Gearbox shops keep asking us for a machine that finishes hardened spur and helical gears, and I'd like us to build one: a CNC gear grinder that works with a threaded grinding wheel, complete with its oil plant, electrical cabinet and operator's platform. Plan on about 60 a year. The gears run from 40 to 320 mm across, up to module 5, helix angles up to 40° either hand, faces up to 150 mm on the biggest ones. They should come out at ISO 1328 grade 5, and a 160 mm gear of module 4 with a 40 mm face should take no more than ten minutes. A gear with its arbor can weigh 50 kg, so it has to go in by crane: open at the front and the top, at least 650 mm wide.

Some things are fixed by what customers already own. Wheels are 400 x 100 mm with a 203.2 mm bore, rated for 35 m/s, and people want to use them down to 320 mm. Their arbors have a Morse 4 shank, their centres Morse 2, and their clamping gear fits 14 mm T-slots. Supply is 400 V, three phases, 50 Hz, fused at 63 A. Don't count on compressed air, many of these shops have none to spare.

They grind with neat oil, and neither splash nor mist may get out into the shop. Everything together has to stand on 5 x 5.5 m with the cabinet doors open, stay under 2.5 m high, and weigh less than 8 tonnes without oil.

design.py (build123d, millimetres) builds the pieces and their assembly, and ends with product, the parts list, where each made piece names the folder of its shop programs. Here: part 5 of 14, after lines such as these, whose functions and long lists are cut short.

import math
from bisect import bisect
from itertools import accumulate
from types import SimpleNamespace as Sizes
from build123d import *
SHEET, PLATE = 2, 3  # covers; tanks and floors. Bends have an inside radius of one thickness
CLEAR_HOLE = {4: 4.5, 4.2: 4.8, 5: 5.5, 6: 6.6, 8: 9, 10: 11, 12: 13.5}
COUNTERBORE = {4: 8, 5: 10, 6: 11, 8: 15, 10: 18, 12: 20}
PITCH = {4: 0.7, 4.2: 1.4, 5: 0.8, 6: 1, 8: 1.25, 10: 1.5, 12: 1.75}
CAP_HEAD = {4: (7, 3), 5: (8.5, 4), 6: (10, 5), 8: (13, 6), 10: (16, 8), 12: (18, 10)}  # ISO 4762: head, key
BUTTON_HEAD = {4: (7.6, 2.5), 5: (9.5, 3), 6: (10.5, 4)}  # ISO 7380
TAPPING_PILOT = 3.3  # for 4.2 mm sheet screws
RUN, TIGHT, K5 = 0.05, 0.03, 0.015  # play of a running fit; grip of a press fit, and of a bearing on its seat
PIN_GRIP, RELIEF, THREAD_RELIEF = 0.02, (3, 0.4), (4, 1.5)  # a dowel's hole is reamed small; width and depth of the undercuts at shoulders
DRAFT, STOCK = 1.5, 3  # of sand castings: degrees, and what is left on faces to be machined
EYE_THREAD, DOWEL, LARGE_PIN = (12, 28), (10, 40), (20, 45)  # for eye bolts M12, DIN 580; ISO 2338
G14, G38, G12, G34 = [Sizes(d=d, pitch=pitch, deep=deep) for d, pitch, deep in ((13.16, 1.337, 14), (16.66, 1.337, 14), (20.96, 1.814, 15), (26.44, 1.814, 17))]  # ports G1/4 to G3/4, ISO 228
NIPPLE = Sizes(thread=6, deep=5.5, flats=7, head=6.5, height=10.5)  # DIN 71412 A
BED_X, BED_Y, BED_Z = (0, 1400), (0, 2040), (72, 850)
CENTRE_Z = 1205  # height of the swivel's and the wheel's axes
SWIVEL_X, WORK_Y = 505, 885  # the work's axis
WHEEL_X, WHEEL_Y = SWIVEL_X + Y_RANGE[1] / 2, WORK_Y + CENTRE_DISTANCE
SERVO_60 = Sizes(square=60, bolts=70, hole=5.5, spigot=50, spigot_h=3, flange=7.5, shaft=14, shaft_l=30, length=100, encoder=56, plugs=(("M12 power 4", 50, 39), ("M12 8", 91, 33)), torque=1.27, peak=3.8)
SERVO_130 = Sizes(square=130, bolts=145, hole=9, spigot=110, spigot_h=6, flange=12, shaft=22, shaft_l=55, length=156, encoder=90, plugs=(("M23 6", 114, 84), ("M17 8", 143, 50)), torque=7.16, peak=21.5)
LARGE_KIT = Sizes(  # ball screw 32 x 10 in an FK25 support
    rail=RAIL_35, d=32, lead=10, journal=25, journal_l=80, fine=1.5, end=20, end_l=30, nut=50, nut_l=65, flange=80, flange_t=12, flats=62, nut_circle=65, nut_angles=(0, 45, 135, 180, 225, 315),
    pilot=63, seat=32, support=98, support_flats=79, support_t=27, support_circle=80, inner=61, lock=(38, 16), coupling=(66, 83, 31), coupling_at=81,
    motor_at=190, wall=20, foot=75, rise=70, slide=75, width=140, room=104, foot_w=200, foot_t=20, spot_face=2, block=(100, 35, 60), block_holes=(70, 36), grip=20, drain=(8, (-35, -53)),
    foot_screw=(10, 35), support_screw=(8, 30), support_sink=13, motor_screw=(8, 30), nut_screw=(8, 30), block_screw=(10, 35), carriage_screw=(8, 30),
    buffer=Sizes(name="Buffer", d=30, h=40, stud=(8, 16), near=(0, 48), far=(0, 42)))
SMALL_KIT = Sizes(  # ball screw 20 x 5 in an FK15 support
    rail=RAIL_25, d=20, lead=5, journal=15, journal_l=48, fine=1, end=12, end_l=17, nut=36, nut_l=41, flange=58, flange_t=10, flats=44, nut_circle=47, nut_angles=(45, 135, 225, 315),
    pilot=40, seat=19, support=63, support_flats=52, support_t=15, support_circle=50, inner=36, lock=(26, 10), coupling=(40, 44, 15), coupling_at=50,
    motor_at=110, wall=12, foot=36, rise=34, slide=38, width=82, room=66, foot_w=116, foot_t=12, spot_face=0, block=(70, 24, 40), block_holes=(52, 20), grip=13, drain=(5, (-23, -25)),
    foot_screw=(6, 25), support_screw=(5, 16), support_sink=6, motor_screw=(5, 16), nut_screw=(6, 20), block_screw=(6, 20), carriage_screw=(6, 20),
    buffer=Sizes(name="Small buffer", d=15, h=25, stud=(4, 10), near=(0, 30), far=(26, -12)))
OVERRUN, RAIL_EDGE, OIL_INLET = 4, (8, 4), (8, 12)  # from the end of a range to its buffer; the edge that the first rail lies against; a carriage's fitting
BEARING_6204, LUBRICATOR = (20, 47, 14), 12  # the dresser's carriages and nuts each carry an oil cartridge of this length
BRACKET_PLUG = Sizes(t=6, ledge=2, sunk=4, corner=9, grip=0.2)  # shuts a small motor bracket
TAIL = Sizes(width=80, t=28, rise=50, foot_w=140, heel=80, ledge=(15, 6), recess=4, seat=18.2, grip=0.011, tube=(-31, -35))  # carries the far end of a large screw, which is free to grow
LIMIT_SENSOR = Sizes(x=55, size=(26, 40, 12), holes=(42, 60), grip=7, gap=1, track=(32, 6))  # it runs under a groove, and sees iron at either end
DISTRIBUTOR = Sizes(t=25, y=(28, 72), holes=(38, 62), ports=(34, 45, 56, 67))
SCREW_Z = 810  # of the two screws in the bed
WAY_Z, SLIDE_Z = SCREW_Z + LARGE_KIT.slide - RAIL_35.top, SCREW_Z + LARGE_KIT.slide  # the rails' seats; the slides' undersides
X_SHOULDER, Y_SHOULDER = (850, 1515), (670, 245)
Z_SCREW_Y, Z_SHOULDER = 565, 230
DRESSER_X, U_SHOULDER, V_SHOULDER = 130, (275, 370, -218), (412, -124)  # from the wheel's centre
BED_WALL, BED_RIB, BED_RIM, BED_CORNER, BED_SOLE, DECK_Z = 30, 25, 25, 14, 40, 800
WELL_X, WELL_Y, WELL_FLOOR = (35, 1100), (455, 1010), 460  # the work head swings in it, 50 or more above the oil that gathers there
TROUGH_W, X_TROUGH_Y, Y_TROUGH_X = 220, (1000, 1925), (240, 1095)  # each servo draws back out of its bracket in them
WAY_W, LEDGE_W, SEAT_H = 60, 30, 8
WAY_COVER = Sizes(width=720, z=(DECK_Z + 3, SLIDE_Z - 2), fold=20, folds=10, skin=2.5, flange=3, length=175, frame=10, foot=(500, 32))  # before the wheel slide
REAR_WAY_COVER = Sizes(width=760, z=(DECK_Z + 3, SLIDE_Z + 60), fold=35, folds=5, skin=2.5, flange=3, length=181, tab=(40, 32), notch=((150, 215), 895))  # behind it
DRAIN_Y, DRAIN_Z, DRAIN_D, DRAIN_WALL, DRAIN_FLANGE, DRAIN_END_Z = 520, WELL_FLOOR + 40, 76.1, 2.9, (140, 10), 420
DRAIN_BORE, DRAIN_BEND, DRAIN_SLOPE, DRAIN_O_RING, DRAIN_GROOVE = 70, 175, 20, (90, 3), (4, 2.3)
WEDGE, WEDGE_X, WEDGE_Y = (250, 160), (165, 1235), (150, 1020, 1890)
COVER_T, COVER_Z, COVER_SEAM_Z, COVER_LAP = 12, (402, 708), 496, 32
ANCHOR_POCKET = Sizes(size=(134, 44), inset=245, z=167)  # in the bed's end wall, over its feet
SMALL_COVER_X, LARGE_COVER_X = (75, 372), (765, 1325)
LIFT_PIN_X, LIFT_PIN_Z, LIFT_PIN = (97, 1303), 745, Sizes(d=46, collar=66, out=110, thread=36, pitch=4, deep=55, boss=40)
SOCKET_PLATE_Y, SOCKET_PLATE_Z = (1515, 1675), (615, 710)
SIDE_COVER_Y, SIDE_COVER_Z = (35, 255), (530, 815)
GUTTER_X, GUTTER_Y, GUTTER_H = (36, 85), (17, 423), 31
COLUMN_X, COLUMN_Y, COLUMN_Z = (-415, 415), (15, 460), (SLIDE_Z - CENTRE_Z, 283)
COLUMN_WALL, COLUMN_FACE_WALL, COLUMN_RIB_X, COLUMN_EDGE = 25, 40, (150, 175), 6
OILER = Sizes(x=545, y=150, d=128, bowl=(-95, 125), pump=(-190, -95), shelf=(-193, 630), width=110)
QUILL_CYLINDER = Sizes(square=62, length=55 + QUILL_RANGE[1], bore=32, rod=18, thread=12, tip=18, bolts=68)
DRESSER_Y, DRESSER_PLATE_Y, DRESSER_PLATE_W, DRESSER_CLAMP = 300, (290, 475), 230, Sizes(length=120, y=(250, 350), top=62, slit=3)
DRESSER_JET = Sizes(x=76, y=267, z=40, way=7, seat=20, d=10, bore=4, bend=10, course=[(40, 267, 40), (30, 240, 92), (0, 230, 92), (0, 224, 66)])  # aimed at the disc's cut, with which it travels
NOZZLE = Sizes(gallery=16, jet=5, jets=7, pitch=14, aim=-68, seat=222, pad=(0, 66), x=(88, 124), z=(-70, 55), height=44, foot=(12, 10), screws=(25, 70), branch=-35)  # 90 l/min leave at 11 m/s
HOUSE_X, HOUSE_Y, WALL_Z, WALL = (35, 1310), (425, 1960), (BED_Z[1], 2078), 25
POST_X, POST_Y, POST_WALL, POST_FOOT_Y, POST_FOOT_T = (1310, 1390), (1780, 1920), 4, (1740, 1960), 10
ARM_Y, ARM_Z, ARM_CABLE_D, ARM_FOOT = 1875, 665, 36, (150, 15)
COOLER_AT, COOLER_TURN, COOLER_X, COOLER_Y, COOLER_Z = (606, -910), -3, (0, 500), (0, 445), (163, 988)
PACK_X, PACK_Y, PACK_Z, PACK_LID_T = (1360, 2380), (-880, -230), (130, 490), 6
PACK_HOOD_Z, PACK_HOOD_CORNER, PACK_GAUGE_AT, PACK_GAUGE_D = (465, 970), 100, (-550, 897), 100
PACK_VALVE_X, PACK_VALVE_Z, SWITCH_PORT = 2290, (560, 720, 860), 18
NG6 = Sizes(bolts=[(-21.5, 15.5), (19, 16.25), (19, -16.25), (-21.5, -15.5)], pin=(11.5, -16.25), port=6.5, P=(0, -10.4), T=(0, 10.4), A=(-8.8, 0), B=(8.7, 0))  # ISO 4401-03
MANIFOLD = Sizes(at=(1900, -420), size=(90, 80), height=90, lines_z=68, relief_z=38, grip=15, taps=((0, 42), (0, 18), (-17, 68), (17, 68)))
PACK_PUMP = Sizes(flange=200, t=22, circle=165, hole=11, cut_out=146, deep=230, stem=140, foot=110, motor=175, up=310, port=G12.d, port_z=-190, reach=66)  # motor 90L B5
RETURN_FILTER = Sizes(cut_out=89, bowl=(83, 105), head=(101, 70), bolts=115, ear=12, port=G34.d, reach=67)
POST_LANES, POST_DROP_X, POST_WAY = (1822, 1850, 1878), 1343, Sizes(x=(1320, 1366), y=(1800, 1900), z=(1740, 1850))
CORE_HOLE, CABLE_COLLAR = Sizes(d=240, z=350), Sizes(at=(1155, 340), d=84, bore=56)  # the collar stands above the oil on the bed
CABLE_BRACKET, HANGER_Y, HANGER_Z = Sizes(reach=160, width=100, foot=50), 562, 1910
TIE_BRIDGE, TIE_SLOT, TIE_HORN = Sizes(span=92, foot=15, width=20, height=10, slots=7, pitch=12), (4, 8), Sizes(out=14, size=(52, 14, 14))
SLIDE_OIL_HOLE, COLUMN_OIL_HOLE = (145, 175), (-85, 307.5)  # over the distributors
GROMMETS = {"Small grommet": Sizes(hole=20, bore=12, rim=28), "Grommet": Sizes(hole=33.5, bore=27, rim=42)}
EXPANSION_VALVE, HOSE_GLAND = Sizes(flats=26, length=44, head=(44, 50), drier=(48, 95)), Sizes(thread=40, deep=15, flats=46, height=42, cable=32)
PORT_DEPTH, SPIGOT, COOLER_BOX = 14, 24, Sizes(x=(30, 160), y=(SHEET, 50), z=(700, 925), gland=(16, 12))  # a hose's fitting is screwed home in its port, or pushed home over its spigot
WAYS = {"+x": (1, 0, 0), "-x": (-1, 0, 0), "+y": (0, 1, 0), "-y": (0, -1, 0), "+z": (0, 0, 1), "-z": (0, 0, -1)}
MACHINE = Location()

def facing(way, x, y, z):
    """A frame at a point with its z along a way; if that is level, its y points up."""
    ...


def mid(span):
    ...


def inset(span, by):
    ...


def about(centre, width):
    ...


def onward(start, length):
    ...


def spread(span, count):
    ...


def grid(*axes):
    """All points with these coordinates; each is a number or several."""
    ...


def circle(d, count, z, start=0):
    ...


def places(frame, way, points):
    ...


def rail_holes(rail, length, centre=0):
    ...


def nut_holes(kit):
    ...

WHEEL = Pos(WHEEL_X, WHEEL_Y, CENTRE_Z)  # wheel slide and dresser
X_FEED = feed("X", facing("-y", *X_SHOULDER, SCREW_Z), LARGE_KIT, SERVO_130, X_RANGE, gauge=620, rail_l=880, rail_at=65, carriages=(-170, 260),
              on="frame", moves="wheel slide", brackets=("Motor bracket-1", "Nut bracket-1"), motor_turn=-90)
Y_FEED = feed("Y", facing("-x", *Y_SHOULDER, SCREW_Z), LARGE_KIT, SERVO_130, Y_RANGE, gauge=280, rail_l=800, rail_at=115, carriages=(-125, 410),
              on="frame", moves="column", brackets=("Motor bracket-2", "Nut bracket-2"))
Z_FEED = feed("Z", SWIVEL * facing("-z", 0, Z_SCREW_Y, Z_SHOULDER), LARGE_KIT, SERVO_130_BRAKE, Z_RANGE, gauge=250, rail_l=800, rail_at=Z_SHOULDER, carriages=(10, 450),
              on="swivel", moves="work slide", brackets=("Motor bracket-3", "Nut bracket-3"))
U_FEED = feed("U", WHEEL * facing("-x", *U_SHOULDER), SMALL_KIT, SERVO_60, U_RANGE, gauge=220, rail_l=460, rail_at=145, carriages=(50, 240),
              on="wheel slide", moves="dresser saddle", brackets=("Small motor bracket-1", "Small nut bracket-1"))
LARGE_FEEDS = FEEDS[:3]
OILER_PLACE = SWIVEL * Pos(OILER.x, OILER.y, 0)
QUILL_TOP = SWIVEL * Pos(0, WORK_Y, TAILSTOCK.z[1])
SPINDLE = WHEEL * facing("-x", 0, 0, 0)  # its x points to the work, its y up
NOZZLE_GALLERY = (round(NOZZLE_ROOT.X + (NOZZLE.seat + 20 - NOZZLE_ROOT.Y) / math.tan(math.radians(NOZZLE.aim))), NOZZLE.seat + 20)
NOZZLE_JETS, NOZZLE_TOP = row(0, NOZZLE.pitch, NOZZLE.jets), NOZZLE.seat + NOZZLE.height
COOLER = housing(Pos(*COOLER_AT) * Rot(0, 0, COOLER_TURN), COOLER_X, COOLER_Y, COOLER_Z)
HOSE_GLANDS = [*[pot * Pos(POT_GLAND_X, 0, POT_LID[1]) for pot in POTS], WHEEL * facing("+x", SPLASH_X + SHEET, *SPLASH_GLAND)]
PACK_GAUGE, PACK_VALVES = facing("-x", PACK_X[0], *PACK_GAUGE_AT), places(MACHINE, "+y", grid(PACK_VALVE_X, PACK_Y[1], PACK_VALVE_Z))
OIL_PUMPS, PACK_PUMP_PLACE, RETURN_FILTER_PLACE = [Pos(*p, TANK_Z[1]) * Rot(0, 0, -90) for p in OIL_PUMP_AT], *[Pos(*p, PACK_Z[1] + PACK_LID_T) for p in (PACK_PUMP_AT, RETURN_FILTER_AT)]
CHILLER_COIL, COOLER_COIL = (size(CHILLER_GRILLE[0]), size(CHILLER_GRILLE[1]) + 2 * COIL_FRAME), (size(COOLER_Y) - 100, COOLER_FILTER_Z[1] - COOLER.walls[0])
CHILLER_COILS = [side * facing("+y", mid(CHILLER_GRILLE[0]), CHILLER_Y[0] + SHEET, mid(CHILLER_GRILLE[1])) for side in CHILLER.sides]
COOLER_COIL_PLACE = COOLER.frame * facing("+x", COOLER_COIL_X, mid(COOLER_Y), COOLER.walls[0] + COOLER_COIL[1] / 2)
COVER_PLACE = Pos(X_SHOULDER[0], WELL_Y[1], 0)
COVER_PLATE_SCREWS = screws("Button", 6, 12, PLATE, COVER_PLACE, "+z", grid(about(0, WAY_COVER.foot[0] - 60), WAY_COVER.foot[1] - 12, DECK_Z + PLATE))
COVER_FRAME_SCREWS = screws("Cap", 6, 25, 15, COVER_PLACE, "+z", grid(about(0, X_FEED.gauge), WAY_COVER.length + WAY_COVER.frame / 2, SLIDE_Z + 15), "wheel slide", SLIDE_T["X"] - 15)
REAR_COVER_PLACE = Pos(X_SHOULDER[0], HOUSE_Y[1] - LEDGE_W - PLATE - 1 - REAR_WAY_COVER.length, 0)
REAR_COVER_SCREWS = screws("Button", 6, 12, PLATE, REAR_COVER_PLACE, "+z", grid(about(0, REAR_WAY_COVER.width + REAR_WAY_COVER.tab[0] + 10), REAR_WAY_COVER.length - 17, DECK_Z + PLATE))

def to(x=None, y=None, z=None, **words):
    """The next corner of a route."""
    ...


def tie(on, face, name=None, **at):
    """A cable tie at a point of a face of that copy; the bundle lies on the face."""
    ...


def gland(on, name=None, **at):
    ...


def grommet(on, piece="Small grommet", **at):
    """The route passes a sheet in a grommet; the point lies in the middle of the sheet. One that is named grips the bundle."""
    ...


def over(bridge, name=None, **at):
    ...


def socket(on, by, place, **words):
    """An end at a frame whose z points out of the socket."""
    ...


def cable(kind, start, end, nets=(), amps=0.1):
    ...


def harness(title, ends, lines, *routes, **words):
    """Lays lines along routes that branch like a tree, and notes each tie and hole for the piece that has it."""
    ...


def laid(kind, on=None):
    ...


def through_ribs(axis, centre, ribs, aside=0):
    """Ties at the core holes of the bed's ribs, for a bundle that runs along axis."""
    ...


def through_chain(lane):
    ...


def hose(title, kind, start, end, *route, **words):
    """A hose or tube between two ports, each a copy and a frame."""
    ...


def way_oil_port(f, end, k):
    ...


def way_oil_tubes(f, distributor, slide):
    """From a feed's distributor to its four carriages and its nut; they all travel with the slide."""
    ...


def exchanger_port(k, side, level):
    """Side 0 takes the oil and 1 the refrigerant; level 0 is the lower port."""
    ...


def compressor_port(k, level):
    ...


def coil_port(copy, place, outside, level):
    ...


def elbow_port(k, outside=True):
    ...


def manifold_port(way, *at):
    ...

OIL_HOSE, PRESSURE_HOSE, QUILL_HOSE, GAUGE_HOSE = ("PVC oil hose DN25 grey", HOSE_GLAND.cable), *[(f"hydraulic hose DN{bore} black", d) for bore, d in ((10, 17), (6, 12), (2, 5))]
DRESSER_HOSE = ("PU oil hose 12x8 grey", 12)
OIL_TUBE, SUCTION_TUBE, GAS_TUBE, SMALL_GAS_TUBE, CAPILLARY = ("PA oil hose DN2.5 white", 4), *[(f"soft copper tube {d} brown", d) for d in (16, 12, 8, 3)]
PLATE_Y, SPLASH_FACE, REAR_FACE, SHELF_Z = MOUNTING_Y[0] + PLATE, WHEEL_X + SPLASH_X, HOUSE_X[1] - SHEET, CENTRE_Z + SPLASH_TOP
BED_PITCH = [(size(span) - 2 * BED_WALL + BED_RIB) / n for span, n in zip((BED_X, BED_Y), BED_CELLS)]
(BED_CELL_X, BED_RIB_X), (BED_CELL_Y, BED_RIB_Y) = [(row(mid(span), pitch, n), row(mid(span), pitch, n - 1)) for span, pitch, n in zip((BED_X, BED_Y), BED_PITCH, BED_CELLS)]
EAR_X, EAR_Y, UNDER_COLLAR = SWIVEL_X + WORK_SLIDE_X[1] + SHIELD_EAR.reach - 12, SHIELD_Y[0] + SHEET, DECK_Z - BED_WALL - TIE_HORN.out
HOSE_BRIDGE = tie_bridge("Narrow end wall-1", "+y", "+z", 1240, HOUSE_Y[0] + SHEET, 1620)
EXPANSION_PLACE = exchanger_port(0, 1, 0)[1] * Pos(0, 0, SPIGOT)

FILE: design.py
hose("Machine oil hose", OIL_HOSE, elbow_port(1), ("Oil nozzle-1", SPINDLE * facing("-z", *NOZZLE_GALLERY, NOZZLE.z[0] + G34.deep)),
     1830, to(2660, 1215, 1195), to(2260, 1205, 1100), to(1945, 1190, 870), to(1600, 1100, 870), to(1330, 1050, 1010),
     HOSE_GLANDS[2], gland("Gland M40-3", x=0, y=0, z=HOSE_GLAND.height / 2), MACHINE, 790, to(x=950, z=1060), to(880, 1070, 1400))
hose("Dresser oil hose", DRESSER_HOSE, ("Oil nozzle-1", SPINDLE * facing("+y", NOZZLE_GALLERY[0], NOZZLE_TOP - G14.deep, NOZZLE.branch)),
     ("Dresser head-1", WHEEL * Pos(DRESSER_X, DRESSER_JET.y, DRESSER_CLAMP.top - G14.deep)), 760, to(605, 1130, 1590), to(670, 1400, 1530))

# ---- Refrigerant: compressor, condensers, expansion valve or capillary, evaporator
CHILLER_COIL_PORTS = [[coil_port(f"Chiller condenser-{k}", place, CHILLER_COIL, level) for level in (0, 1)] for k, place in enumerate(CHILLER_COILS, 1)]
hose("Chiller hot gas tube", GAS_TUBE, compressor_port(0, 1), CHILLER_COIL_PORTS[0][1], to(x=2610), to(y=1500, z=620), to(2260, 1380, 760))
hose("Chiller condenser link", GAS_TUBE, CHILLER_COIL_PORTS[0][0], CHILLER_COIL_PORTS[1][1], to(y=1782), to(x=2872), to(z=1075))
hose("Chiller liquid tube", GAS_TUBE, CHILLER_COIL_PORTS[1][0], ("Expansion valve-1", EXPANSION_PLACE * Pos(0, 0, EXPANSION_VALVE.length + EXPANSION_VALVE.drier[1] + 24)), to(y=1760), to(y=1600, z=120), to(y=1470))
hose("Chiller suction tube", SUCTION_TUBE, exchanger_port(0, 1, 1), compressor_port(0, 0), to(y=1620), to(x=2760, z=250), to(2630, 1590), to(y=1700, z=324))
hose("Cooler hot gas tube", SMALL_GAS_TUBE, compressor_port(1, 1), coil_port("Cooler condenser-1", COOLER_COIL_PLACE, COOLER_COIL, 1), COOLER.frame, to(x=422), to(z=575))
hose("Cooler capillary", CAPILLARY, coil_port("Cooler condenser-1", COOLER_COIL_PLACE, COOLER_COIL, 0), exchanger_port(1, 1, 0), COOLER.frame, to(x=320), to(340, 156, 213))
hose("Cooler suction tube", SMALL_GAS_TUBE, exchanger_port(1, 1, 1), compressor_port(1, 0), COOLER.frame, to(y=170), to(x=390, z=300), to(x=450), to(y=222, z=340))

# ---- Hydraulics: pump, manifold, quill cylinder; what the relief valve and the quill return goes through the cooler to the filter
MANIFOLD_X, MANIFOLD_FRONT = about(0, MANIFOLD.size[0]), -MANIFOLD.size[1] / 2
hose("Pressure hose", PRESSURE_HOSE, ("Pack pump-1", PACK_PUMP_PLACE * facing("+x", PACK_PUMP.reach - PORT_DEPTH, 0, PACK_PUMP.port_z)), manifold_port("-z", *NG6.P, 0), to(x=1780))
hose("Hose to the cooler", PRESSURE_HOSE, manifold_port("+x", MANIFOLD_X[1], NG6.T[1], MANIFOLD.relief_z), exchanger_port(1, 0, 0),
     to(x=2110), to(y=-845), grommet("Pack hood-1", "Grommet", x=PACK_X[0] + 1), to(x=1280), COOLER.frame, to(580, 215, 213), grommet("Cooler back-1", "Grommet", x=COOLER_X[1] - 1))
hose("Hose from the cooler", PRESSURE_HOSE, exchanger_port(1, 0, 1), ("Return filter-1", RETURN_FILTER_PLACE * facing("+x", RETURN_FILTER.reach - PORT_DEPTH, 0, 30)),
     COOLER.frame, to(y=215), grommet("Cooler back-1", "Grommet", x=COOLER_X[1] - 1), to(x=580), MACHINE, to(1280, -740, 660), grommet("Pack hood-1", "Grommet", x=PACK_X[0] + 1), to(x=2045))
QUILL_PORTS = grid(QUILL_CYLINDER.square / 2, 0, (30, QUILL_CYLINDER.length - 20))
harness(
    "Quill hoses",
    {**{name: socket("Manifold-1", "fitting", manifold_port(way, x, 0, MANIFOLD.lines_z)[1]) for name, way, x in zip("AB", ("-x", "+x"), MANIFOLD_X)},
     **{name: socket("Quill cylinder-1", "fitting", QUILL_TOP * facing("+x", *at)) for name, at in zip(("up", "down"), QUILL_PORTS)}},
    [cable(QUILL_HOSE, "A", "down"), cable(QUILL_HOSE, "B", "up")],
    ["A", to(x=1730), to(y=-330, z=600), grommet("Pack valve wall-1", "Grommet", name="pack fork", y=PACK_Y[1] - 1), {"cover": "sleeve"}, to(y=-150), to(1660, 60, 500), to(1440, 400, 560), to(1430, 450, 830),
     to(1530, 470, 960), to(z=1167), grommet("Rear wall-1", "Grommet", name="wall", x=REAR_FACE + 1), to(x=1240), to(y=450, z=1400), over(HOSE_BRIDGE), to(z=2040), to(1166, 578),
     tie("Cable bracket-2", "+y", y=HANGER_Y + PLATE, z=HANGER_Z - 30), 1290, {"cover": "spiral"}, to(1166, 590, 1200), to(1000, 600, 1040), tie("Way shield-2", "+y", x=EAR_X, y=EAR_Y, z=1175, along="-x"),
     to(x=690), tie("Way shield-2", "+y", "tailstock fork", y=EAR_Y, z=1238), 830, to(720, 640, 1660), to(700, 860, 1690), "up"],
    ["tailstock fork", 910, to(730, 630, 1730), to(710, 860, 1770), "down"], ["pack fork", to(y=-320), to(x=1995), "B"])
hose("Gauge hose", GAUGE_HOSE, manifold_port("-y", MANIFOLD.taps[0][0], MANIFOLD_FRONT, MANIFOLD.taps[0][1]), ("Pack gauge-1", PACK_GAUGE * facing("-z", 0, 0, -55)), to(y=PACK_GAUGE_AT[0]))
for number, ((along, height), switch) in enumerate(zip(MANIFOLD.taps[1:], PACK_VALVES), 1):  # system, quill down and quill up
    hose(f"Pressure switch hose {number}", GAUGE_HOSE, manifold_port("-y", along, MANIFOLD_FRONT, height), (f"Pressure switch-{number}", switch * facing("-z", 0, SWITCH_PORT, 0)),
         to(y=-520 + 10 * number), to(x=2050), to(2150, -400, switch.position.Z + 60), to(PACK_VALVE_X, -300, switch.position.Z + SWITCH_PORT))

# ---- Way oil, from the three outlets of the pump on the column
OILER_OUTLETS = [("Way oiler pump-1", OILER_PLACE * facing("+y", x, 45, OILER.pump[0] + 20)) for x in (-2, -34, -18)]
OIL_HOLE_Y, OIL_HOLE_Z = OILER.y + OILER.width, CENTRE_Z + OILER.shelf[0]
hose("X way oil line", OIL_TUBE, OILER_OUTLETS[0], ("Oil distributor-1", way_oil_port(X_FEED, 1, 0)), 442, to(1100, 320, 1020), to(CABLE_COLLAR.at[0], z=860),
     tie("Bed-1", "+y", y=CABLE_COLLAR.at[1] - CABLE_COLLAR.bore / 2 + 2, z=UNDER_COLLAR), to(z=600), to(x=1095, z=258),
     *through_ribs("y", BED_CELL_X[2], BED_RIB_Y, -60), to(y=1640), to(POST_DROP_X, 1893, 620), to(z=POST_WAY.z[1] - 20), to(x=1243), *through_chain(1243),
     to(y=1730, z=1555), to(x=1060), to(1082, 1690, 1470), tie("Splash plate-1", "-x", x=SPLASH_FACE, y=1560), to(y=1370), tie("Splash plate-1", "-x", x=SPLASH_FACE, z=1250), to(z=1200), to(x=1062, z=1150),
     to(y=1355, z=988), to(x=SLIDE_OIL_HOLE[0] + WHEEL_X + 40), to(x=SLIDE_OIL_HOLE[0] + WHEEL_X, z=1005), to(z=846), to(y=1230))
hose("Y way oil line", OIL_TUBE, OILER_OUTLETS[1], ("Oil distributor-2", way_oil_port(Y_FEED, 1, 0)), to(y=OIL_HOLE_Y - 4), to(x=960, z=OIL_HOLE_Z), to(x=600), to(SWIVEL_X + COLUMN_OIL_HOLE[0], COLUMN_OIL_HOLE[1], 960))
hose("Z way oil line", OIL_TUBE, OILER_OUTLETS[2], ("Oil distributor-3", way_oil_port(Z_FEED, 1, 0)), to(y=OIL_HOLE_Y + 4), to(x=960, z=OIL_HOLE_Z), to(x=SWIVEL_X), to(y=110, z=1039),
     tie("Column-1", "+z", y=COLUMN_Y[0] + COLUMN_WALL + TIE_HORN.out, z=1037), 990, to(y=-80, z=1060), to(z=1190), to(y=60, z=CENTRE_Z), to(y=470), to(536, 525, 1170),
     gland("Tail bracket-3", x=SWIVEL_X - TAIL.tube[0], y=Z_SCREW_Y + TAIL.tube[1], z=1087, along="-z"), 465, to(548, 536, 965), to(567, 599))
for number, (large, slide) in enumerate(zip(LARGE_FEEDS, ("X carriage-2", "YZ carriage-1", "YZ carriage-5")), 1):
    way_oil_tubes(large, f"Oil distributor-{number}", slide)


# ======== Features that the pieces share; each works in the BuildPart that calls it ========
ADD, CUT, KEEP = Mode.ADD, Mode.SUBTRACT, Mode.INTERSECT


def cross_plane(axis, at):
    """The sketch plane across an axis. Its coordinates are (y, z), (x, z) or (x, y)."""
    return {"x": Plane.YZ.offset(at), "y": Plane.XZ.offset(-at), "z": Plane.XY.offset(at)}[axis]


def push(sketch, axis, span, mode=ADD):
    extrude(sketch.sketch, span[1] - span[0], dir=WAYS["+" + axis], mode=mode)


def block(x, y, z, mode=ADD):
    with Locations((mid(x), mid(y), mid(z))):
        Box(abs(x[1] - x[0]), abs(y[1] - y[0]), abs(z[1] - z[0]), mode=mode)


def prism(axis, span, outline, mode=ADD, radius=0):
    with BuildSketch(cross_plane(axis, span[0])) as sketch:
        Polygon(*outline, align=None)
        if radius:
            fillet(sketch.vertices(), radius)
    push(sketch, axis, span, mode)


def pads(axis, span, size, centres, mode=ADD, radius=0):
    """Like rectangles, extruded along an axis."""
    with BuildSketch(cross_plane(axis, span[0])) as sketch:
        with Locations(*centres):
            RectangleRounded(*size, radius) if radius else Rectangle(*size)
    push(sketch, axis, span, mode)


def pad(axis, span, u, v, radius, mode=ADD):
    pads(axis, span, (abs(u[1] - u[0]), abs(v[1] - v[0])), [(mid(u), mid(v))], mode, radius)


def rounds(axis, span, d, centres=((0, 0),), mode=ADD):
    with BuildSketch(cross_plane(axis, span[0])) as sketch:
        with Locations(*[c[:2] for c in centres]):
            Circle(d / 2)
    push(sketch, axis, span, mode)


def bore(axis, span, d, centres=((0, 0),)):
    rounds(axis, span, d, centres, CUT)


def arc_slot(axis, span, radius, angles, width):
    with BuildSketch(cross_plane(axis, span[0])) as sketch:
        Circle(radius + width / 2)
        Circle(radius - width / 2, mode=CUT)
        Polygon((0, 0), *[polar(3 * radius, a) for a in spread(angles, 5)], align=None, mode=KEEP)
        with Locations(*[polar(radius, a) for a in angles]):
            Circle(width / 2 - 0.02)
    push(sketch, axis, span, CUT)


def hexagon(span, flats, mode=ADD):
    with BuildSketch(cross_plane("z", span[0])) as sketch:
        RegularPolygon(flats / 2, 6, major_radius=False)
    push(sketch, "z", span, mode)


def turned(outline, mode=ADD, lead=0):
    """Revolves an outline of (diameter, z) about z; lead is the chamfer of its outer corners."""
    points = [Vector(d / 2, z) for d, z in outline]
    around = list(zip([points[-1], *points], points, [*points[1:], points[0]]))
    sense = sum(a.cross(b).Z for a, b, c in around)
    outer = [b for a, b, c in around if b.X and (b - a).cross(c - b).Z * sense > 0 and min((b - a).length, (c - b).length) > 2 * lead]
    with BuildSketch(Plane.XZ) as sketch:
        Polygon(*points, align=None)
        if lead:
            chamfer([sketch.vertices().sort_by_distance(corner)[0] for corner in outer], lead)
    revolve(sketch.sketch, Axis.Z, mode=mode)


def stepped(start, *steps, hole=0, mode=ADD, lead=0):
    """A shaft along z from start; each step is (diameter, z where it ends)."""
    outline = [(hole, start)]
    for d, end in steps:
        outline += [(d, outline[-1][1]), (d, end)]
    turned([*outline, (hole, outline[-1][1])], mode, lead)


def undercut(d, shoulder, way, groove=RELIEF):
    """The groove in which a grinding wheel or a threading tool runs out, on the side way of a shoulder."""
    stepped(shoulder, (d + 1, shoulder + way * groove[0]), hole=d - 2 * groove[1], mode=CUT)


def mouth(d, z, way, lead=1):
    """The chamfer of a bore about z that goes in along way."""
    turned([(0, z), (d + 2 * lead, z), (d - 2 * lead, z + 2 * way * lead), (0, z + 2 * way * lead)], CUT)


def oblong(u, v):
    return [(u[0], v[0]), (u[1], v[0]), (u[1], v[1]), (u[0], v[1])]


def drafted(axis, parting, ends, outline, radius, mode=ADD):
    """A cast form that narrows by the draft, from the parting to each of its ends."""
    with BuildSketch(cross_plane(axis, parting), mode=Mode.PRIVATE) as sketch:
        Polygon(*outline, align=None)
        fillet(sketch.vertices(), radius)
    face = sketch.sketch.face()
    for end in ends:
        pull = Vector(WAYS["+" + axis]) * (end - parting)
        extrude(face if face.normal_at().dot(pull) > 0 else -face, pull.length, taper=DRAFT, mode=mode)


def drilled(where, d, depth):
    """Holes that go in from these frames, against their z."""
    with Locations(*where):
        Cylinder(d / 2, depth, align=(Align.CENTER, Align.CENTER, Align.MAX), mode=CUT)


def lifting_threads(way, points):
    drilled(places(MACHINE, way, points), *EYE_THREAD)


def dowel_holes(frame, dowels, play):
    drilled([frame.inverse() * place * Pos(0, 0, DOWEL[1]) for place in dowels], DOWEL[0] + play, DOWEL[1] + 4)


def rail_edge(frame, f):
    """The edge that a feed's first rail is set against; the second is aligned to it."""
    with Locations(frame.inverse() * f.rails[0] * Pos(0, -f.kit.rail.w / 2)):
        Box(f.rail_l, *RAIL_EDGE, align=(Align.CENTER, Align.MAX, Align.MIN))


def spans(frame, place, x, y, z):
    """A box that is given at place, as spans in frame."""
    ends = [(frame.inverse() * place * Pos(*p)).position for p in zip(x, y, z)]
    return [tuple(sorted(round(v, 4) for v in pair)) for pair in zip(*ends)]


def sensor_track(frame, f):
    width, depth = LIMIT_SENSOR.track
    return spans(frame, f.sensor * Pos(0, 0, LIMIT_SENSOR.size[2] / 2), about(0, width), onward(f.kit.slide, depth), inset(f.travel, -OVERRUN))


def bracket_seats(frame, f, height):
    """The machined seats of a large feed's two brackets, as boxes of this height."""
    feet = ((f.kit.foot_w, f.bracket_z), (TAIL.foot_w, (f.stop - 10, f.stop + TAIL.heel)))
    return [spans(frame, f.frame, about(0, width), onward(-f.kit.foot, height), z) for width, z in feet]


def tail_ledge(frame, f):
    """The ledge behind a large feed's tail bracket, as a box."""
    length, height = TAIL.ledge
    return spans(frame, f.tail, about(0, TAIL.width), (-f.kit.foot - SEAT_H, height - f.kit.foot), onward(TAIL.heel, length))


def box_tube(axis, span, u, v, wall):
    pad(axis, span, u, v, 2 * wall)
    pad(axis, span, inset(u, wall), inset(v, wall), wall, CUT)


def folded(axis, span, line, t=SHEET, radius=None):
    """Bent sheet of one section: line runs through the sharp corners of one face, and the sheet lies on its left."""
    radius, corners = radius or t, [Vector(p) for p in line]
    ways = [(b - a).normalized() for a, b in zip(corners, corners[1:])]
    lefts = [Vector(-w.Y, w.X) for w in ways]
    others = [p + (a + b) * (t / (1 + a.dot(b))) for p, a, b in zip(corners, [lefts[0], *lefts], [*lefts, lefts[-1]])]
    with BuildSketch(cross_plane(axis, span[0])) as sketch:
        Polygon(*corners, *others[::-1], align=None)
        for k in range(1, len(line) - 1):
            inner, outer = (others[k], corners[k]) if ways[k - 1].cross(ways[k]).Z > 0 else (corners[k], others[k])
            fillet(sketch.vertices().sort_by_distance(inner)[0], radius)
            fillet(sketch.vertices().sort_by_distance(outer)[0], radius + t)
    push(sketch, axis, span)


def tray(face, x, y, z, t=SHEET):
    """A panel with four folded edges that fills a box; face names the side of the box that is shut."""
    spans, normal = {"x": x, "y": y, "z": z}, face[1]
    shut, rim = spans[normal][::-1] if face[0] == "+" else spans[normal]
    for axis in "xyz".replace(normal, ""):
        across = "xyz".replace(normal, "").replace(axis, "")
        low, high = spans[across]
        line = [(low, rim), (low, shut), (high, shut), (high, rim)]
        if normal < across:
            line = [p[::-1] for p in line]
        folded(axis, inset(spans[axis], 2 * t), line if (face[0] == "-") == (across < normal) else line[::-1], t)


def pipe(points, d, bend, wall=0):
    with BuildLine() as path:
        FilletPolyline(*points, radius=bend)
    with BuildSketch(Plane(points[0], z_dir=Vector(points[1]) - Vector(points[0]))) as sketch:
        Circle(d / 2)
        if wall:
            Circle(d / 2 - wall, mode=CUT)
    sweep(sketch.sketch, path.wire())


def clear_holes(frame, *sets):
    """Clearance holes and counterbores for sets of screws, in a piece that lies at frame."""
    for s in sets:
        seats = [frame.inverse() * seat * Pos(0, 0, s.sink) for seat in s.seats]
        drilled(seats, CLEAR_HOLE[s.d], s.sink + s.grip)
        if s.sink:
            drilled(seats, COUNTERBORE[s.d], s.sink)


def tapped_holes(frame, *sets):
    """Their threads, three pitches deeper than the tips."""
    alike = {}
    for s in sets:
        hole = (TAPPING_PILOT if s.head == "Tapping" else s.d, s.length - s.grip + 3 * PITCH[s.d])
        alike.setdefault(hole, []).extend(frame.inverse() * seat * Pos(0, 0, -s.grip) for seat in s.seats)
    for hole, where in alike.items():
        drilled(where, *hole)

def line_ways(frame, copy):
    """The slots for the ties and the holes for the grommets that a sheet has, as this copy at frame."""
    for mark in laid("tie", copy):
        with Locations(*[frame.inverse() * mark.place * Pos(0, y, -PLATE / 2) for y in about(0, max(round(mark.d) - 2, 10))]):
            Box(*TIE_SLOT[::-1], PLATE + 1, mode=CUT)
    for piece, g in GROMMETS.items():
        for mark in laid(piece, copy):
            drilled([frame.inverse() * mark.place * Pos(0, 0, PLATE)], g.hole, 2 * PLATE)


def tie_horns(frame, copy):
    """The horns that a casting has for ties, at the rims of its holes."""
    with Locations(*[frame.inverse() * mark.place for mark in laid("tie", copy)]):
        Box(*TIE_HORN.size, align=(Align.CENTER, Align.CENTER, Align.MAX))


def gear_outline(module, teeth, backlash):
    """Involute teeth of 20 degrees, one of them on +x."""
    pitch = module * teeth / 2
    base, tip, root = pitch * math.cos(math.radians(20)), pitch + module, pitch - 1.25 * module
    involute = lambda r: math.tan(math.acos(min(base / r, 1))) - math.acos(min(base / r, 1))
    half = lambda r: math.degrees((math.pi * module / 2 - backlash) / (2 * pitch) + involute(pitch) - involute(r))
    radii, step = spread((root, tip), 5), 360 / teeth
    with BuildSketch() as sketch:
        with BuildLine():
            for a in [k * step for k in range(teeth)]:
                Spline(*[polar(r, a - half(r)) for r in radii])
                Line(polar(tip, a - half(tip)), polar(tip, a + half(tip)))
                Spline(*[polar(r, a + half(r)) for r in radii[::-1]])
                Line(polar(root, a + half(root)), polar(root, a + step - half(root)))
        make_face()
    return sketch.sketch


def worm_groove(d, module, depth, mouth, turns):
    """Cuts a right-hand single thread with 20 degree flanks about z; on +x a groove lies at z = 0."""
    lead, slope = math.pi * module, math.tan(math.radians(20))
    top, floor = mouth / 2 + 0.5 * slope, mouth / 2 - depth * slope
    with BuildPart() as turn:
        with BuildLine():
            Helix(lead, lead, d / 2)
        with BuildSketch(Plane.XZ):
            Polygon((d / 2 - depth, -floor), (d / 2 + 0.5, -top), (d / 2 + 0.5, top), (d / 2 - depth, floor), align=None)
        sweep(is_frenet=True)
    for k in range(-turns // 2, turns // 2):
        add(Pos(0, 0, k * lead) * turn.part, mode=CUT)


# ======== Standard parts ========
def make_cap_screw(d, length):
    head, key = CAP_HEAD[d]
    with BuildPart() as screw:
        turned([(0, -length), (d - 1.2, -length), (d, 0.6 - length), (d, 0), (head, 0), (head, 0.9 * d), (head - 0.18 * d, d), (0, d)])
        hexagon((0.45 * d, d), key, CUT)
    return screw.part


def make_button_screw(d, length):
    head, key = BUTTON_HEAD[d]
    with BuildPart() as screw:
        turned([(0, -length), (d - 1.2, -length), (d, 0.6 - length), (d, 0), (head, 0), (head, 0.08 * d), (0.9 * head, 0.22 * d), (0.46 * head, 0.55 * d), (0, 0.55 * d)])
        hexagon((0.2 * d, d), key, CUT)
    return screw.part


def make_tapping_screw(d, length):
    with BuildPart() as screw:
        turned([(0, -length), (0.2 * d, -length), (d, 0.8 * d - length), (d, 0), (1.9 * d, 0), (1.9 * d, 0.48 * d), (1.24 * d, 0.83 * d), (0, 0.83 * d)])
        for recess in ((d, 0.2 * d), (0.2 * d, d)):
            pads("z", (0.3 * d, d), recess, [(0, 0)], CUT)
    return screw.part


def make_pin(d, length):
    with BuildPart() as pin:
        rounds("z", (0, length), d)
        chamfer(pin.edges().filter_by(GeomType.CIRCLE), 0.08 * d)
    return pin.part


def make_ring(hole, d, length, lead=0):
    with BuildPart() as ring:
        stepped(0, (d, length), hole=hole)
        if lead:
            chamfer(ring.edges().filter_by(GeomType.CIRCLE), lead)
    return ring.part


def make_set_screw(d, length):
    with BuildPart() as screw:
        turned([(0, -length), (d - 1.2, -length), (d, 0.6 - length), (d, 0), (0, 0)])
        hexagon((-d, 0), d / 2, CUT)
    return screw.part


def make_o_ring(hole, cord):
    with BuildPart() as ring:
        Torus((hole + cord) / 2, cord / 2)
    return ring.part


def make_lip_seal(shaft, d, width):  # its open side looks along z
    with BuildPart() as seal:
        turned([(shaft + 2, 0), (d + 0.1, 0), (d + 0.1, width), (d - 2.5, width), (d - 2.5, 1.5), (shaft + 4, 1.5), (shaft + 3, width - 0.5), (shaft, width - 0.5), (shaft, width - 1.5)])
    return seal.part


def make_grease_nipple():
    n = NIPPLE
    with BuildPart() as nipple:
        turned([(0, -n.deep), (n.thread, -n.deep), (n.thread, 3), (4.5, 5.5), (n.head, 7.5), (4, n.height), (0, n.height)])
        hexagon((0, 3), n.flats)
    return nipple.part


def make_gland(g):
    with BuildPart() as gland:
        stepped(-g.deep, (g.thread, 0), (g.thread - 0.8, 7), (g.flats - 0.2, g.height), lead=0.5)
        for span in ((0, 3.5), (7, g.height - 5)):
            hexagon(span, g.flats)
        bore("z", (-g.deep, g.height), g.cable)
    return gland.part


def make_lock_nut(thread, d, length):
    with BuildPart() as nut:
        stepped(0, (d, length), hole=thread)
        with PolarLocations(d / 2, 4):
            Box(0.08 * d, 0.1 * d, 2 * length, mode=CUT)  # for the hook spanner
    return nut.part


def make_bearing_outer(hole, d, width):
    mean, ball = (hole + d) / 4, 0.29 * (d - hole)
    with BuildPart() as ring:
        with BuildSketch(Plane.XZ):  # a high shoulder at the back, relieved at the front
            Polygon((mean + 0.2 * ball, 0), (d / 2, 0), (d / 2, width), (mean + 0.47 * ball, width), (mean + 0.47 * ball, width / 2), (mean + 0.2 * ball, width / 2), align=None)
            with Locations((mean, width / 2)):
                Circle(0.52 * ball, mode=CUT)
        revolve(axis=Axis.Z)
        chamfer(ring.edges().filter_by(GeomType.CIRCLE).group_by(SortBy.RADIUS)[-1], 1.1)
    return ring.part


def make_bearing_inner(hole, d, width):
    mean, ball = (hole + d) / 4, 0.29 * (d - hole)
    with BuildPart() as ring:
        with BuildSketch(Plane.XZ):
            Polygon((hole / 2, 0), (mean - 0.3 * ball, 0), (mean - 0.3 * ball, width), (hole / 2, width), align=None)
            with Locations((mean, width / 2)):  # the cage
                Rectangle(0.24 * ball, 0.86 * width)
        revolve(axis=Axis.Z)
        with Locations((0, 0, width / 2)):
            with PolarLocations(mean, 20):
                Sphere(ball / 2)
    return ring.part


# ======== Guides and feed drives ========
def rail_bar(rail, length, play=0, mode=ADD):
    w, n, h = rail.w / 2 + play, rail.waist / 2 + play, rail.h
    half = [(w, -play), (w, h * 0.45), (n, h * 0.58), (n, h * 0.68), (w, h * 0.8), (w, h * 0.95 + play), (w - h * 0.05, h + play)]
    prism("x", about(0, length), half + [(-y, z) for y, z in half[::-1]], mode)


def make_rail(rail, length):
    with BuildPart() as bar:
        rail_bar(rail, length)
        with Locations(*grid(rail_holes(rail, length), 0, rail.h)):
            CounterBoreHole(rail.hole / 2, rail.head / 2, rail.sink)
    return bar.part


def make_carriage(rail):
    with BuildPart() as carriage:
        block(about(0, rail.steel), about(0, rail.wide), (rail.gap, rail.top))
        block(about(0, rail.long), about(0, rail.wide - 2), (rail.gap, rail.top - 2))  # end caps with the wipers
        if rail is SMALL_KIT.rail:
            block(onward(-rail.long / 2, -LUBRICATOR), about(0, rail.wide - 4), (rail.gap, rail.top - 3))
        else:
            rounds("x", onward(rail.long / 2, OIL_INLET[1]), OIL_INLET[0], [(0, mid((rail.h, rail.top - 2)))])
        rail_bar(rail, rail.long + 2 * LUBRICATOR, 0.15, CUT)
        bore("z", onward(rail.top, -rail.deep), rail.tap, grid(about(0, rail.along), about(0, rail.across)))
    return carriage.part


def make_servo(m):
    cover = 0.3 * m.encoder
    with BuildPart() as case:
        block(about(0, m.square), about(0, m.square), (cover - m.length, 0))
        chamfer(case.edges().filter_by(Axis.Z), 0.06 * m.square)
        pads("z", (-m.length, -m.flange), (4 * m.hole, 4 * m.hole), [p[:2] for p in circle(m.bolts + 3.2 * m.hole, 4, 0, 45)], CUT, 0.8 * m.hole)  # room for the screws
        block(about(0, 0.65 * m.encoder), about(0, m.encoder), onward(-m.length, cover))
        rounds("z", (0, m.spigot_h), m.spigot)
        bore("z", (-m.flange, 0), m.hole, circle(m.bolts, 4, 0, 45))
        for (kind, back, height), base in zip(m.plugs, (cover + 2, cover - 2)):
            pads("y", (0, height), (base, base), [(0, -back)], radius=2)
        bore("z", (-0.8 * m.length, m.spigot_h), m.shaft + 0.2)
    return case.part


def make_servo_shaft(m):  # plain, for a clamping hub
    with BuildPart() as shaft:
        rounds("z", (-0.75 * m.length, m.shaft_l), m.shaft)
        chamfer(shaft.edges().group_by(Axis.Z)[-1], 0.04 * m.shaft)
    return shaft.part


def make_ball_screw(f):
    kit = f.kit
    with BuildPart() as screw:
        stepped(-kit.journal_l - kit.end_l, (kit.end, -kit.journal_l), (kit.journal, 0), (kit.d, f.thread_l))
        if kit is LARGE_KIT:
            rounds("z", onward(f.thread_l, BEARING_6204[2]), BEARING_6204[0] + TAIL.grip)
            undercut(kit.d, f.thread_l, -1, (2, 3))  # the shoulder meets the inner ring only
    return screw.part


def make_ball_nut(kit):
    with BuildPart() as nut:
        stepped(-kit.flange_t, (kit.flange, 0), (kit.nut, kit.nut_l), hole=kit.d + 0.4)
        Box(kit.flange, kit.flats, 3 * kit.nut_l, mode=KEEP)
        if kit is SMALL_KIT:
            stepped(kit.nut_l, (kit.nut - 2, kit.nut_l + LUBRICATOR), hole=kit.d + 0.4)
        else:
            rounds("x", onward(2 - kit.flange / 2, -OIL_INLET[1]), OIL_INLET[0], [(kit.flange / 8, -kit.flange_t / 2)])
        bore("z", (-kit.flange_t, 0), CLEAR_HOLE[kit.nut_screw[0]], nut_holes(kit))
    return nut.part


def make_support(kit):
    flange = onward(-kit.seat, -kit.support_t)
    with BuildPart() as housing:
        stepped(flange[0], (kit.support, flange[1]), (kit.pilot, -2), hole=1.4 * kit.journal + 3.1)
        bore("z", inset((-kit.seat, -8), -0.02), 1.8 * kit.journal + 0.1)
        Box(kit.support_flats, kit.support_flats, 3 * kit.inner, mode=KEEP)
        bore("z", flange, CLEAR_HOLE[kit.support_screw[0]], circle(kit.support_circle, 4, 0, 45))
        bore("z", onward(-kit.seat - kit.support_t, kit.support_sink), COUNTERBORE[kit.support_screw[0]], circle(kit.support_circle, 4, 0, 45))
    return housing.part


def make_support_inner(kit):
    with BuildPart() as rings:
        stepped(-kit.inner, (1.4 * kit.journal + 3, 0), hole=kit.journal)
        stepped(-kit.seat, (1.8 * kit.journal, -8), hole=kit.journal)  # the two rows of balls
    return rings.part


def make_coupling(d, length, hub, motor_bore, driven_bore):
    waves = spread((hub, length - hub), 10)[1:]
    with BuildPart() as coupling:
        stepped(0, (d, hub), *[((0.75, 0.95)[k % 2] * d, z) for k, z in enumerate(waves)], (d, length))
        stepped(0, (motor_bore, hub), (0.7 * d, length - hub), (driven_bore, length), mode=CUT)
        for span in (onward(0, 0.7 * hub), onward(length, -0.7 * hub)):  # each hub's slit, and the seat of its screw
            block(about(0, 1), (0, d), span, CUT)
            bore("x", (0.2 * d, d), 0.4 * hub, [(0.38 * d, mid(span))])
    return coupling.part


def bracket_bores(f):
    for d, z, way in ((f.motor.spigot, f.bracket_z[0], 1), (f.kit.pilot, f.bracket_z[1], -1)):
        bore("z", onward(z, way * (f.kit.wall + 2 * STOCK)), d + TIGHT)
        mouth(d + TIGHT, z, way, 0.5)
    bore("z", onward(f.bracket_z[1], -f.kit.wall - 2 * STOCK), f.kit.drain[0], [f.kit.drain[1]])  # lets oil out of the room
    clear_holes(f.frame, f.foot_screws)
    tapped_holes(f.frame, f.support_screws, f.motor_screws)


def motor_bracket_casting():
    kit, length = LARGE_KIT, X_FEED.bracket_z
    sole, ends = -kit.foot - STOCK, inset(length, -2 * STOCK)
    drafted("y", sole, [kit.rise], oblong(about(0, kit.width + 4), ends), 6)
    drafted("y", sole, [kit.foot_t + kit.spot_face - kit.foot], oblong(about(0, kit.foot_w), inset(ends, 1)), 6)
    drafted("y", kit.rise, [-SERVO_130.spigot / 2 - 3], oblong(about(0, kit.room + 6), inset(length, kit.wall + 2)), 10, CUT)  # open, to reach the coupling


def make_motor_bracket():
    kit, length = LARGE_KIT, X_FEED.bracket_z
    with BuildPart() as bracket:
        motor_bracket_casting()
        block(about(0, 2 * kit.foot_w), (-kit.foot, 2 * kit.rise), length, KEEP)
        pad("y", (-kit.support_flats / 2 - 1, kit.rise), about(0, kit.room - 2), onward(-kit.seat, -30), 10.5, CUT)  # seat of the support's flange
        bracket_bores(X_FEED)
        tapped_holes(X_FEED.frame, X_FEED.sensor_screws)
    return bracket.part


def plug_seat():
    return about(0, SMALL_KIT.room + 2 * BRACKET_PLUG.ledge), inset(U_FEED.bracket_z, SMALL_KIT.wall - BRACKET_PLUG.ledge)


def make_small_motor_bracket():
    kit, length = SMALL_KIT, U_FEED.bracket_z
    with BuildPart() as bracket:
        block(about(0, kit.width), (-kit.foot, kit.rise), length)
        block(about(0, kit.foot_w), onward(-kit.foot, kit.foot_t), length)
        pad("y", (-SERVO_60.spigot / 2 - 3, kit.rise), about(0, kit.room), inset(length, kit.wall), 7, CUT)
        pad("y", onward(kit.rise, -BRACKET_PLUG.sunk), *plug_seat(), BRACKET_PLUG.corner, CUT)
        bracket_bores(U_FEED)
        drilled([Pos(*p) for p in circle(kit.support_circle, 4, length[1], 45)], kit.support_screw[0], kit.wall)  # the support's holes are tapped through, from outside
    return bracket.part


def make_bracket_plug():  # keeps oil and grit from the coupling and the thrust bearing
    p = BRACKET_PLUG
    with BuildPart() as plug:
        pad("y", onward(SMALL_KIT.rise - p.sunk, p.t), *[inset(span, -p.grip) for span in plug_seat()], p.corner + p.grip)
    return plug.part


def nut_block(f):
    width, below, length = f.kit.block
    cut = width / 10
    prism("z", (0, length), [(cut - width / 2, -below), (width / 2 - cut, -below), (width / 2, cut - below), (width / 2, f.kit.slide), (-width / 2, f.kit.slide), (-width / 2, cut - below)])
    bore("z", (0, length), f.kit.nut + TIGHT)
    mouth(f.kit.nut + TIGHT, 0, 1, 0.5)
    tapped_holes(f.nut, f.nut_screws, f.block_screws, *f.buffers)


def make_nut_bracket():
    with BuildPart() as bracket:
        nut_block(X_FEED)
        tapped_holes(X_FEED.nut, X_FEED.distributor_screws)
    return bracket.part


def make_small_nut_bracket():
    with BuildPart() as bracket:
        nut_block(U_FEED)
    return bracket.part


def make_tail_bracket():  # also takes the blow of the far buffer: its heel keeps it from tipping, and butts against a ledge
    kit = LARGE_KIT
    with BuildPart() as bracket:
        block(about(0, TAIL.width), (-kit.foot, TAIL.rise), (0, TAIL.t))
        block(about(0, TAIL.foot_w), onward(-kit.foot, kit.foot_t), (0, TAIL.heel))
        fillet(bracket.edges().filter_by(Axis.Z).group_by(Axis.Y)[1].sort_by(Axis.X)[1:3], 6.5)
        bore("z", (0, TAIL.seat), BEARING_6204[1])
        mouth(BEARING_6204[1], 0, 1)
        clear_holes(X_FEED.tail, X_FEED.tail_screws)
        bore("z", (0, TAIL.t), OIL_TUBE[1] + 0.1, [TAIL.tube])  # holds the way oil line
    return bracket.part


def make_buffer(b):
    with BuildPart() as buffer:
        stepped(-b.stud[1], (b.stud[0], 0), (b.d, b.h))
        fillet(buffer.edges().group_by(Axis.Z)[-1], b.d / 10)
    return buffer.part


def make_limit_sensor():
    (width, height, t), top = LIMIT_SENSOR.size, LARGE_KIT.slide - LIMIT_SENSOR.gap
    with BuildPart() as sensor:
        pad("z", (0, t), about(0, width), onward(top, -height), 2)
        rounds("y", onward(top - height, -10), 8, [(0, t / 2)])  # plug M8
        clear_holes(X_FEED.sensor, X_FEED.sensor_screws)
    return sensor.part


def make_oil_distributor():  # one inlet and five outlets for 4 mm tube
    x, length = onward(-LARGE_KIT.block[0] / 2, -DISTRIBUTOR.t), (0, LARGE_KIT.block[2])
    ports = grid(mid(x), DISTRIBUTOR.ports)
    with BuildPart() as distributor:
        pad("z", length, x, DISTRIBUTOR.y, 2)
        rounds("z", (-OIL_INLET[1], 0), OIL_INLET[0], ports[::2])
        rounds("z", onward(length[1], OIL_INLET[1]), OIL_INLET[0], ports)
        clear_holes(X_FEED.nut, X_FEED.distributor_screws)
    return distributor.part


def make_way_cover(c):
    low, top = c.z
    creases = list(enumerate(spread(inset((0, c.length), c.flange), 2 * c.folds + 1)))
    with BuildPart() as cover:
        for skin, mode in ((0, ADD), (c.skin, CUT)):
            dents = [(y, skin + (c.fold - c.skin) * (k % 2)) for k, y in creases]
            with BuildPart(mode=mode):
                prism("z", (low - skin, top), [(dent - c.width / 2, y) for y, dent in dents] + [(c.width / 2 - dent, y) for y, dent in dents[::-1]])
                prism("x", about(0, 2 * c.width), [(dents[0][0], low - skin), (dents[-1][0], low - skin), *[(y, top - dent) for y, dent in dents[::-1]]], KEEP)
        for span in (onward(0, c.flange), onward(c.length, -c.flange)):
            prism("y", span, cover_arch(c, top))
    return cover.part


def cover_arch(c, top):
    outer, inner, (low, high) = c.width / 2, c.width / 2 - c.fold, c.z
    half = [(inner, high - c.fold), (inner, low), (outer, low), (outer, top)]
    return half + [(-x, z) for x, z in half[::-1]]


def make_way_cover_plate():  # shuts the ends of the infeed ways toward the work
    c = WAY_COVER
    with BuildPart() as plate:
        block(about(0, c.width), (-PLATE, 0), (DECK_Z + 2 * PLATE, c.z[1]))
        folded("x", about(0, c.foot[0]), [(-PLATE, c.z[1]), (-PLATE, DECK_Z), (c.foot[1], DECK_Z)], PLATE)
        clear_holes(COVER_PLACE, COVER_PLATE_SCREWS)
    return plate.part


def make_rear_cover_plate():  # holds the rear bellows; unscrewed, it folds them forward off the servo, whose cables pass its notch
    c, (tab_w, tab_l), (notch_x, notch_top) = REAR_WAY_COVER, REAR_WAY_COVER.tab, REAR_WAY_COVER.notch
    back, end = c.length + PLATE, c.width / 2 + 5 + tab_w
    with BuildPart() as plate:
        block((-end, end), (c.length, back), (DECK_Z + 2 * PLATE, c.z[1]))
        for span in (onward(-end, tab_w), onward(end, -tab_w)):
            folded("x", span, [(back - tab_l, DECK_Z), (back, DECK_Z), (back, c.z[1])], PLATE)
        pad("y", (c.length, back), notch_x, (DECK_Z - 20, notch_top), 10, CUT)
        clear_holes(REAR_COVER_PLACE, REAR_COVER_SCREWS)
    return plate.part


def make_way_cover_frame():  # draws the cover along under the wheel slide
    with BuildPart() as frame:
        prism("y", onward(WAY_COVER.length, WAY_COVER.frame), cover_arch(WAY_COVER, SLIDE_Z), radius=2)
        tapped_holes(COVER_PLACE, COVER_FRAME_SCREWS)
    return frame.part


# ======== Bed ========
def bed_casting():
    inside_x, inside_y, under_deck, top = inset(BED_X, BED_WALL), inset(BED_Y, BED_WALL), DECK_Z - BED_WALL, BED_Z[1]
    pitch, cell_x, cell_y, collar = BED_PITCH, BED_CELL_X, BED_CELL_Y, CABLE_COLLAR
    trough_floor = SCREW_Z - LARGE_KIT.foot - SEAT_H
    hollows = [(WELL_X, WELL_Y, WELL_FLOOR), (about(X_SHOULDER[0], TROUGH_W), X_TROUGH_Y, trough_floor), (Y_TROUGH_X, about(Y_SHOULDER[1], TROUGH_W), trough_floor)]
    pad("z", BED_Z, BED_X, BED_Y, BED_CORNER)
    pad("z", (DECK_Z, top), inset(BED_X, BED_RIM), inset(BED_Y, BED_RIM), 8, CUT)  # the oil tray
    pads("z", (BED_Z[0] + BED_SOLE, under_deck), [p - BED_RIB for p in pitch], grid(cell_x, cell_y), CUT, 20)
    pads("z", onward(BED_Z[0], BED_SOLE), [p - BED_RIB - 2 * BED_WALL for p in pitch], grid(cell_x, cell_y), CUT, 40)
    pads("z", onward(BED_Z[0], BED_SOLE), (WEDGE[0] + 40, WEDGE[1] + 60), grid(WEDGE_X, WEDGE_Y), radius=20)  # feet
    for axis, inside, cells in (("x", inside_x, cell_y), ("y", inside_y, cell_x)):  # core holes in the ribs
        bore(axis, inset(inside, 100), CORE_HOLE.d, grid(cells, CORE_HOLE.z))
    for x, y, floor in hollows:
        block(inset(x, -BED_RIB), inset(y, -BED_RIB), (floor - BED_WALL, DECK_Z))
    rounds("x", (WELL_X[1], inside_x[1]), DRAIN_D + 2 * BED_RIB, [(DRAIN_Y, DRAIN_Z)])
    rounds("y", (Y_SHOULDER[1], WELL_Y[0]), 76, [(Y_TROUGH_X[0] + 40, trough_floor + 19)])
    for span in (onward(inside_y[0], LIFT_PIN.boss), onward(inside_y[1], -LIFT_PIN.boss)):
        rounds("y", span, 90, grid(LIFT_PIN_X, LIFT_PIN_Z))
    pads("z", (DECK_Z, WAY_Z), (WAY_W, X_FEED.rail_l), [tuple(r.position)[:2] for r in X_FEED.rails])
    pads("z", (DECK_Z, WAY_Z), (Y_FEED.rail_l, WAY_W), [tuple(r.position)[:2] for r in Y_FEED.rails])
    block((BED_RIM, GUTTER_X[1]), (BED_RIM, WELL_Y[0]), (DECK_Z, top))  # ledges for the gutter, the walls and the post
    block((GUTTER_X[1], HOUSE_X[1]), onward(HOUSE_Y[0], LEDGE_W), (DECK_Z, top))
    block(onward(HOUSE_X[1], -LEDGE_W), HOUSE_Y, (DECK_Z, top))
    block((BED_RIM, HOUSE_X[1]), onward(HOUSE_Y[1], -LEDGE_W), (DECK_Z, top))
    block((HOUSE_X[1], BED_X[1] - BED_RIM), POST_FOOT_Y, (DECK_Z, top))
    for x, y, floor in hollows:
        pad("z", (floor, DECK_Z), x, y, 10, CUT)
    bore("y", (Y_SHOULDER[1], WELL_Y[0]), 36, [(Y_TROUGH_X[0] + 40, trough_floor + 19)])  # the trough drains into the well
    bore("x", (WELL_X[1], BED_X[1]), DRAIN_BORE, [(DRAIN_Y, DRAIN_Z)])
    pads("y", onward(BED_Y[0], BED_WALL), ANCHOR_POCKET.size, grid(inset(BED_X, ANCHOR_POCKET.inset), ANCHOR_POCKET.z), CUT, ANCHOR_POCKET.size[1] / 2 - 2)
    for x in (SMALL_COVER_X, LARGE_COVER_X):
        pad("y", onward(BED_Y[0], BED_WALL), inset(x, COVER_LAP), inset(COVER_Z, COVER_LAP), 25, CUT)
    pad("x", onward(BED_X[0], BED_WALL), inset(SIDE_COVER_Y, 50), onward(SIDE_COVER_Z[0] + COVER_LAP, 130), 25, CUT)
    pad("x", onward(BED_X[0], BED_WALL), inset(SOCKET_PLATE_Y, 25), inset(SOCKET_PLATE_Z, 20), 10, CUT)
    bore("x", onward(BED_X[0], BED_WALL), ARM_CABLE_D, [(ARM_Y, ARM_Z)])
    rounds("z", (DECK_Z, top), collar.d, [collar.at])
    bore("z", (under_deck, top), collar.bore, [collar.at])
    pad("z", (under_deck, top), POST_WAY.x, POST_WAY.y, 12, CUT)
    tie_horns(MACHINE, "Bed-1")
    for f, reach in ((X_FEED, 215), (Y_FEED, 160)):
        x, y, z = spans(MACHINE, f.motor_place, about(0, 36), (TROUGH_W / 2 - 20, reach), (-f.motor.length - 10, 18 - f.motor.plugs[0][1]))
        pad("z", (z[0], DECK_Z), x, y, 8, CUT)  # room for the motor's plugs
        rail_edge(MACHINE, f)
        for seat in (*bracket_seats(MACHINE, f, -SEAT_H), tail_ledge(MACHINE, f)):
            block(*seat)
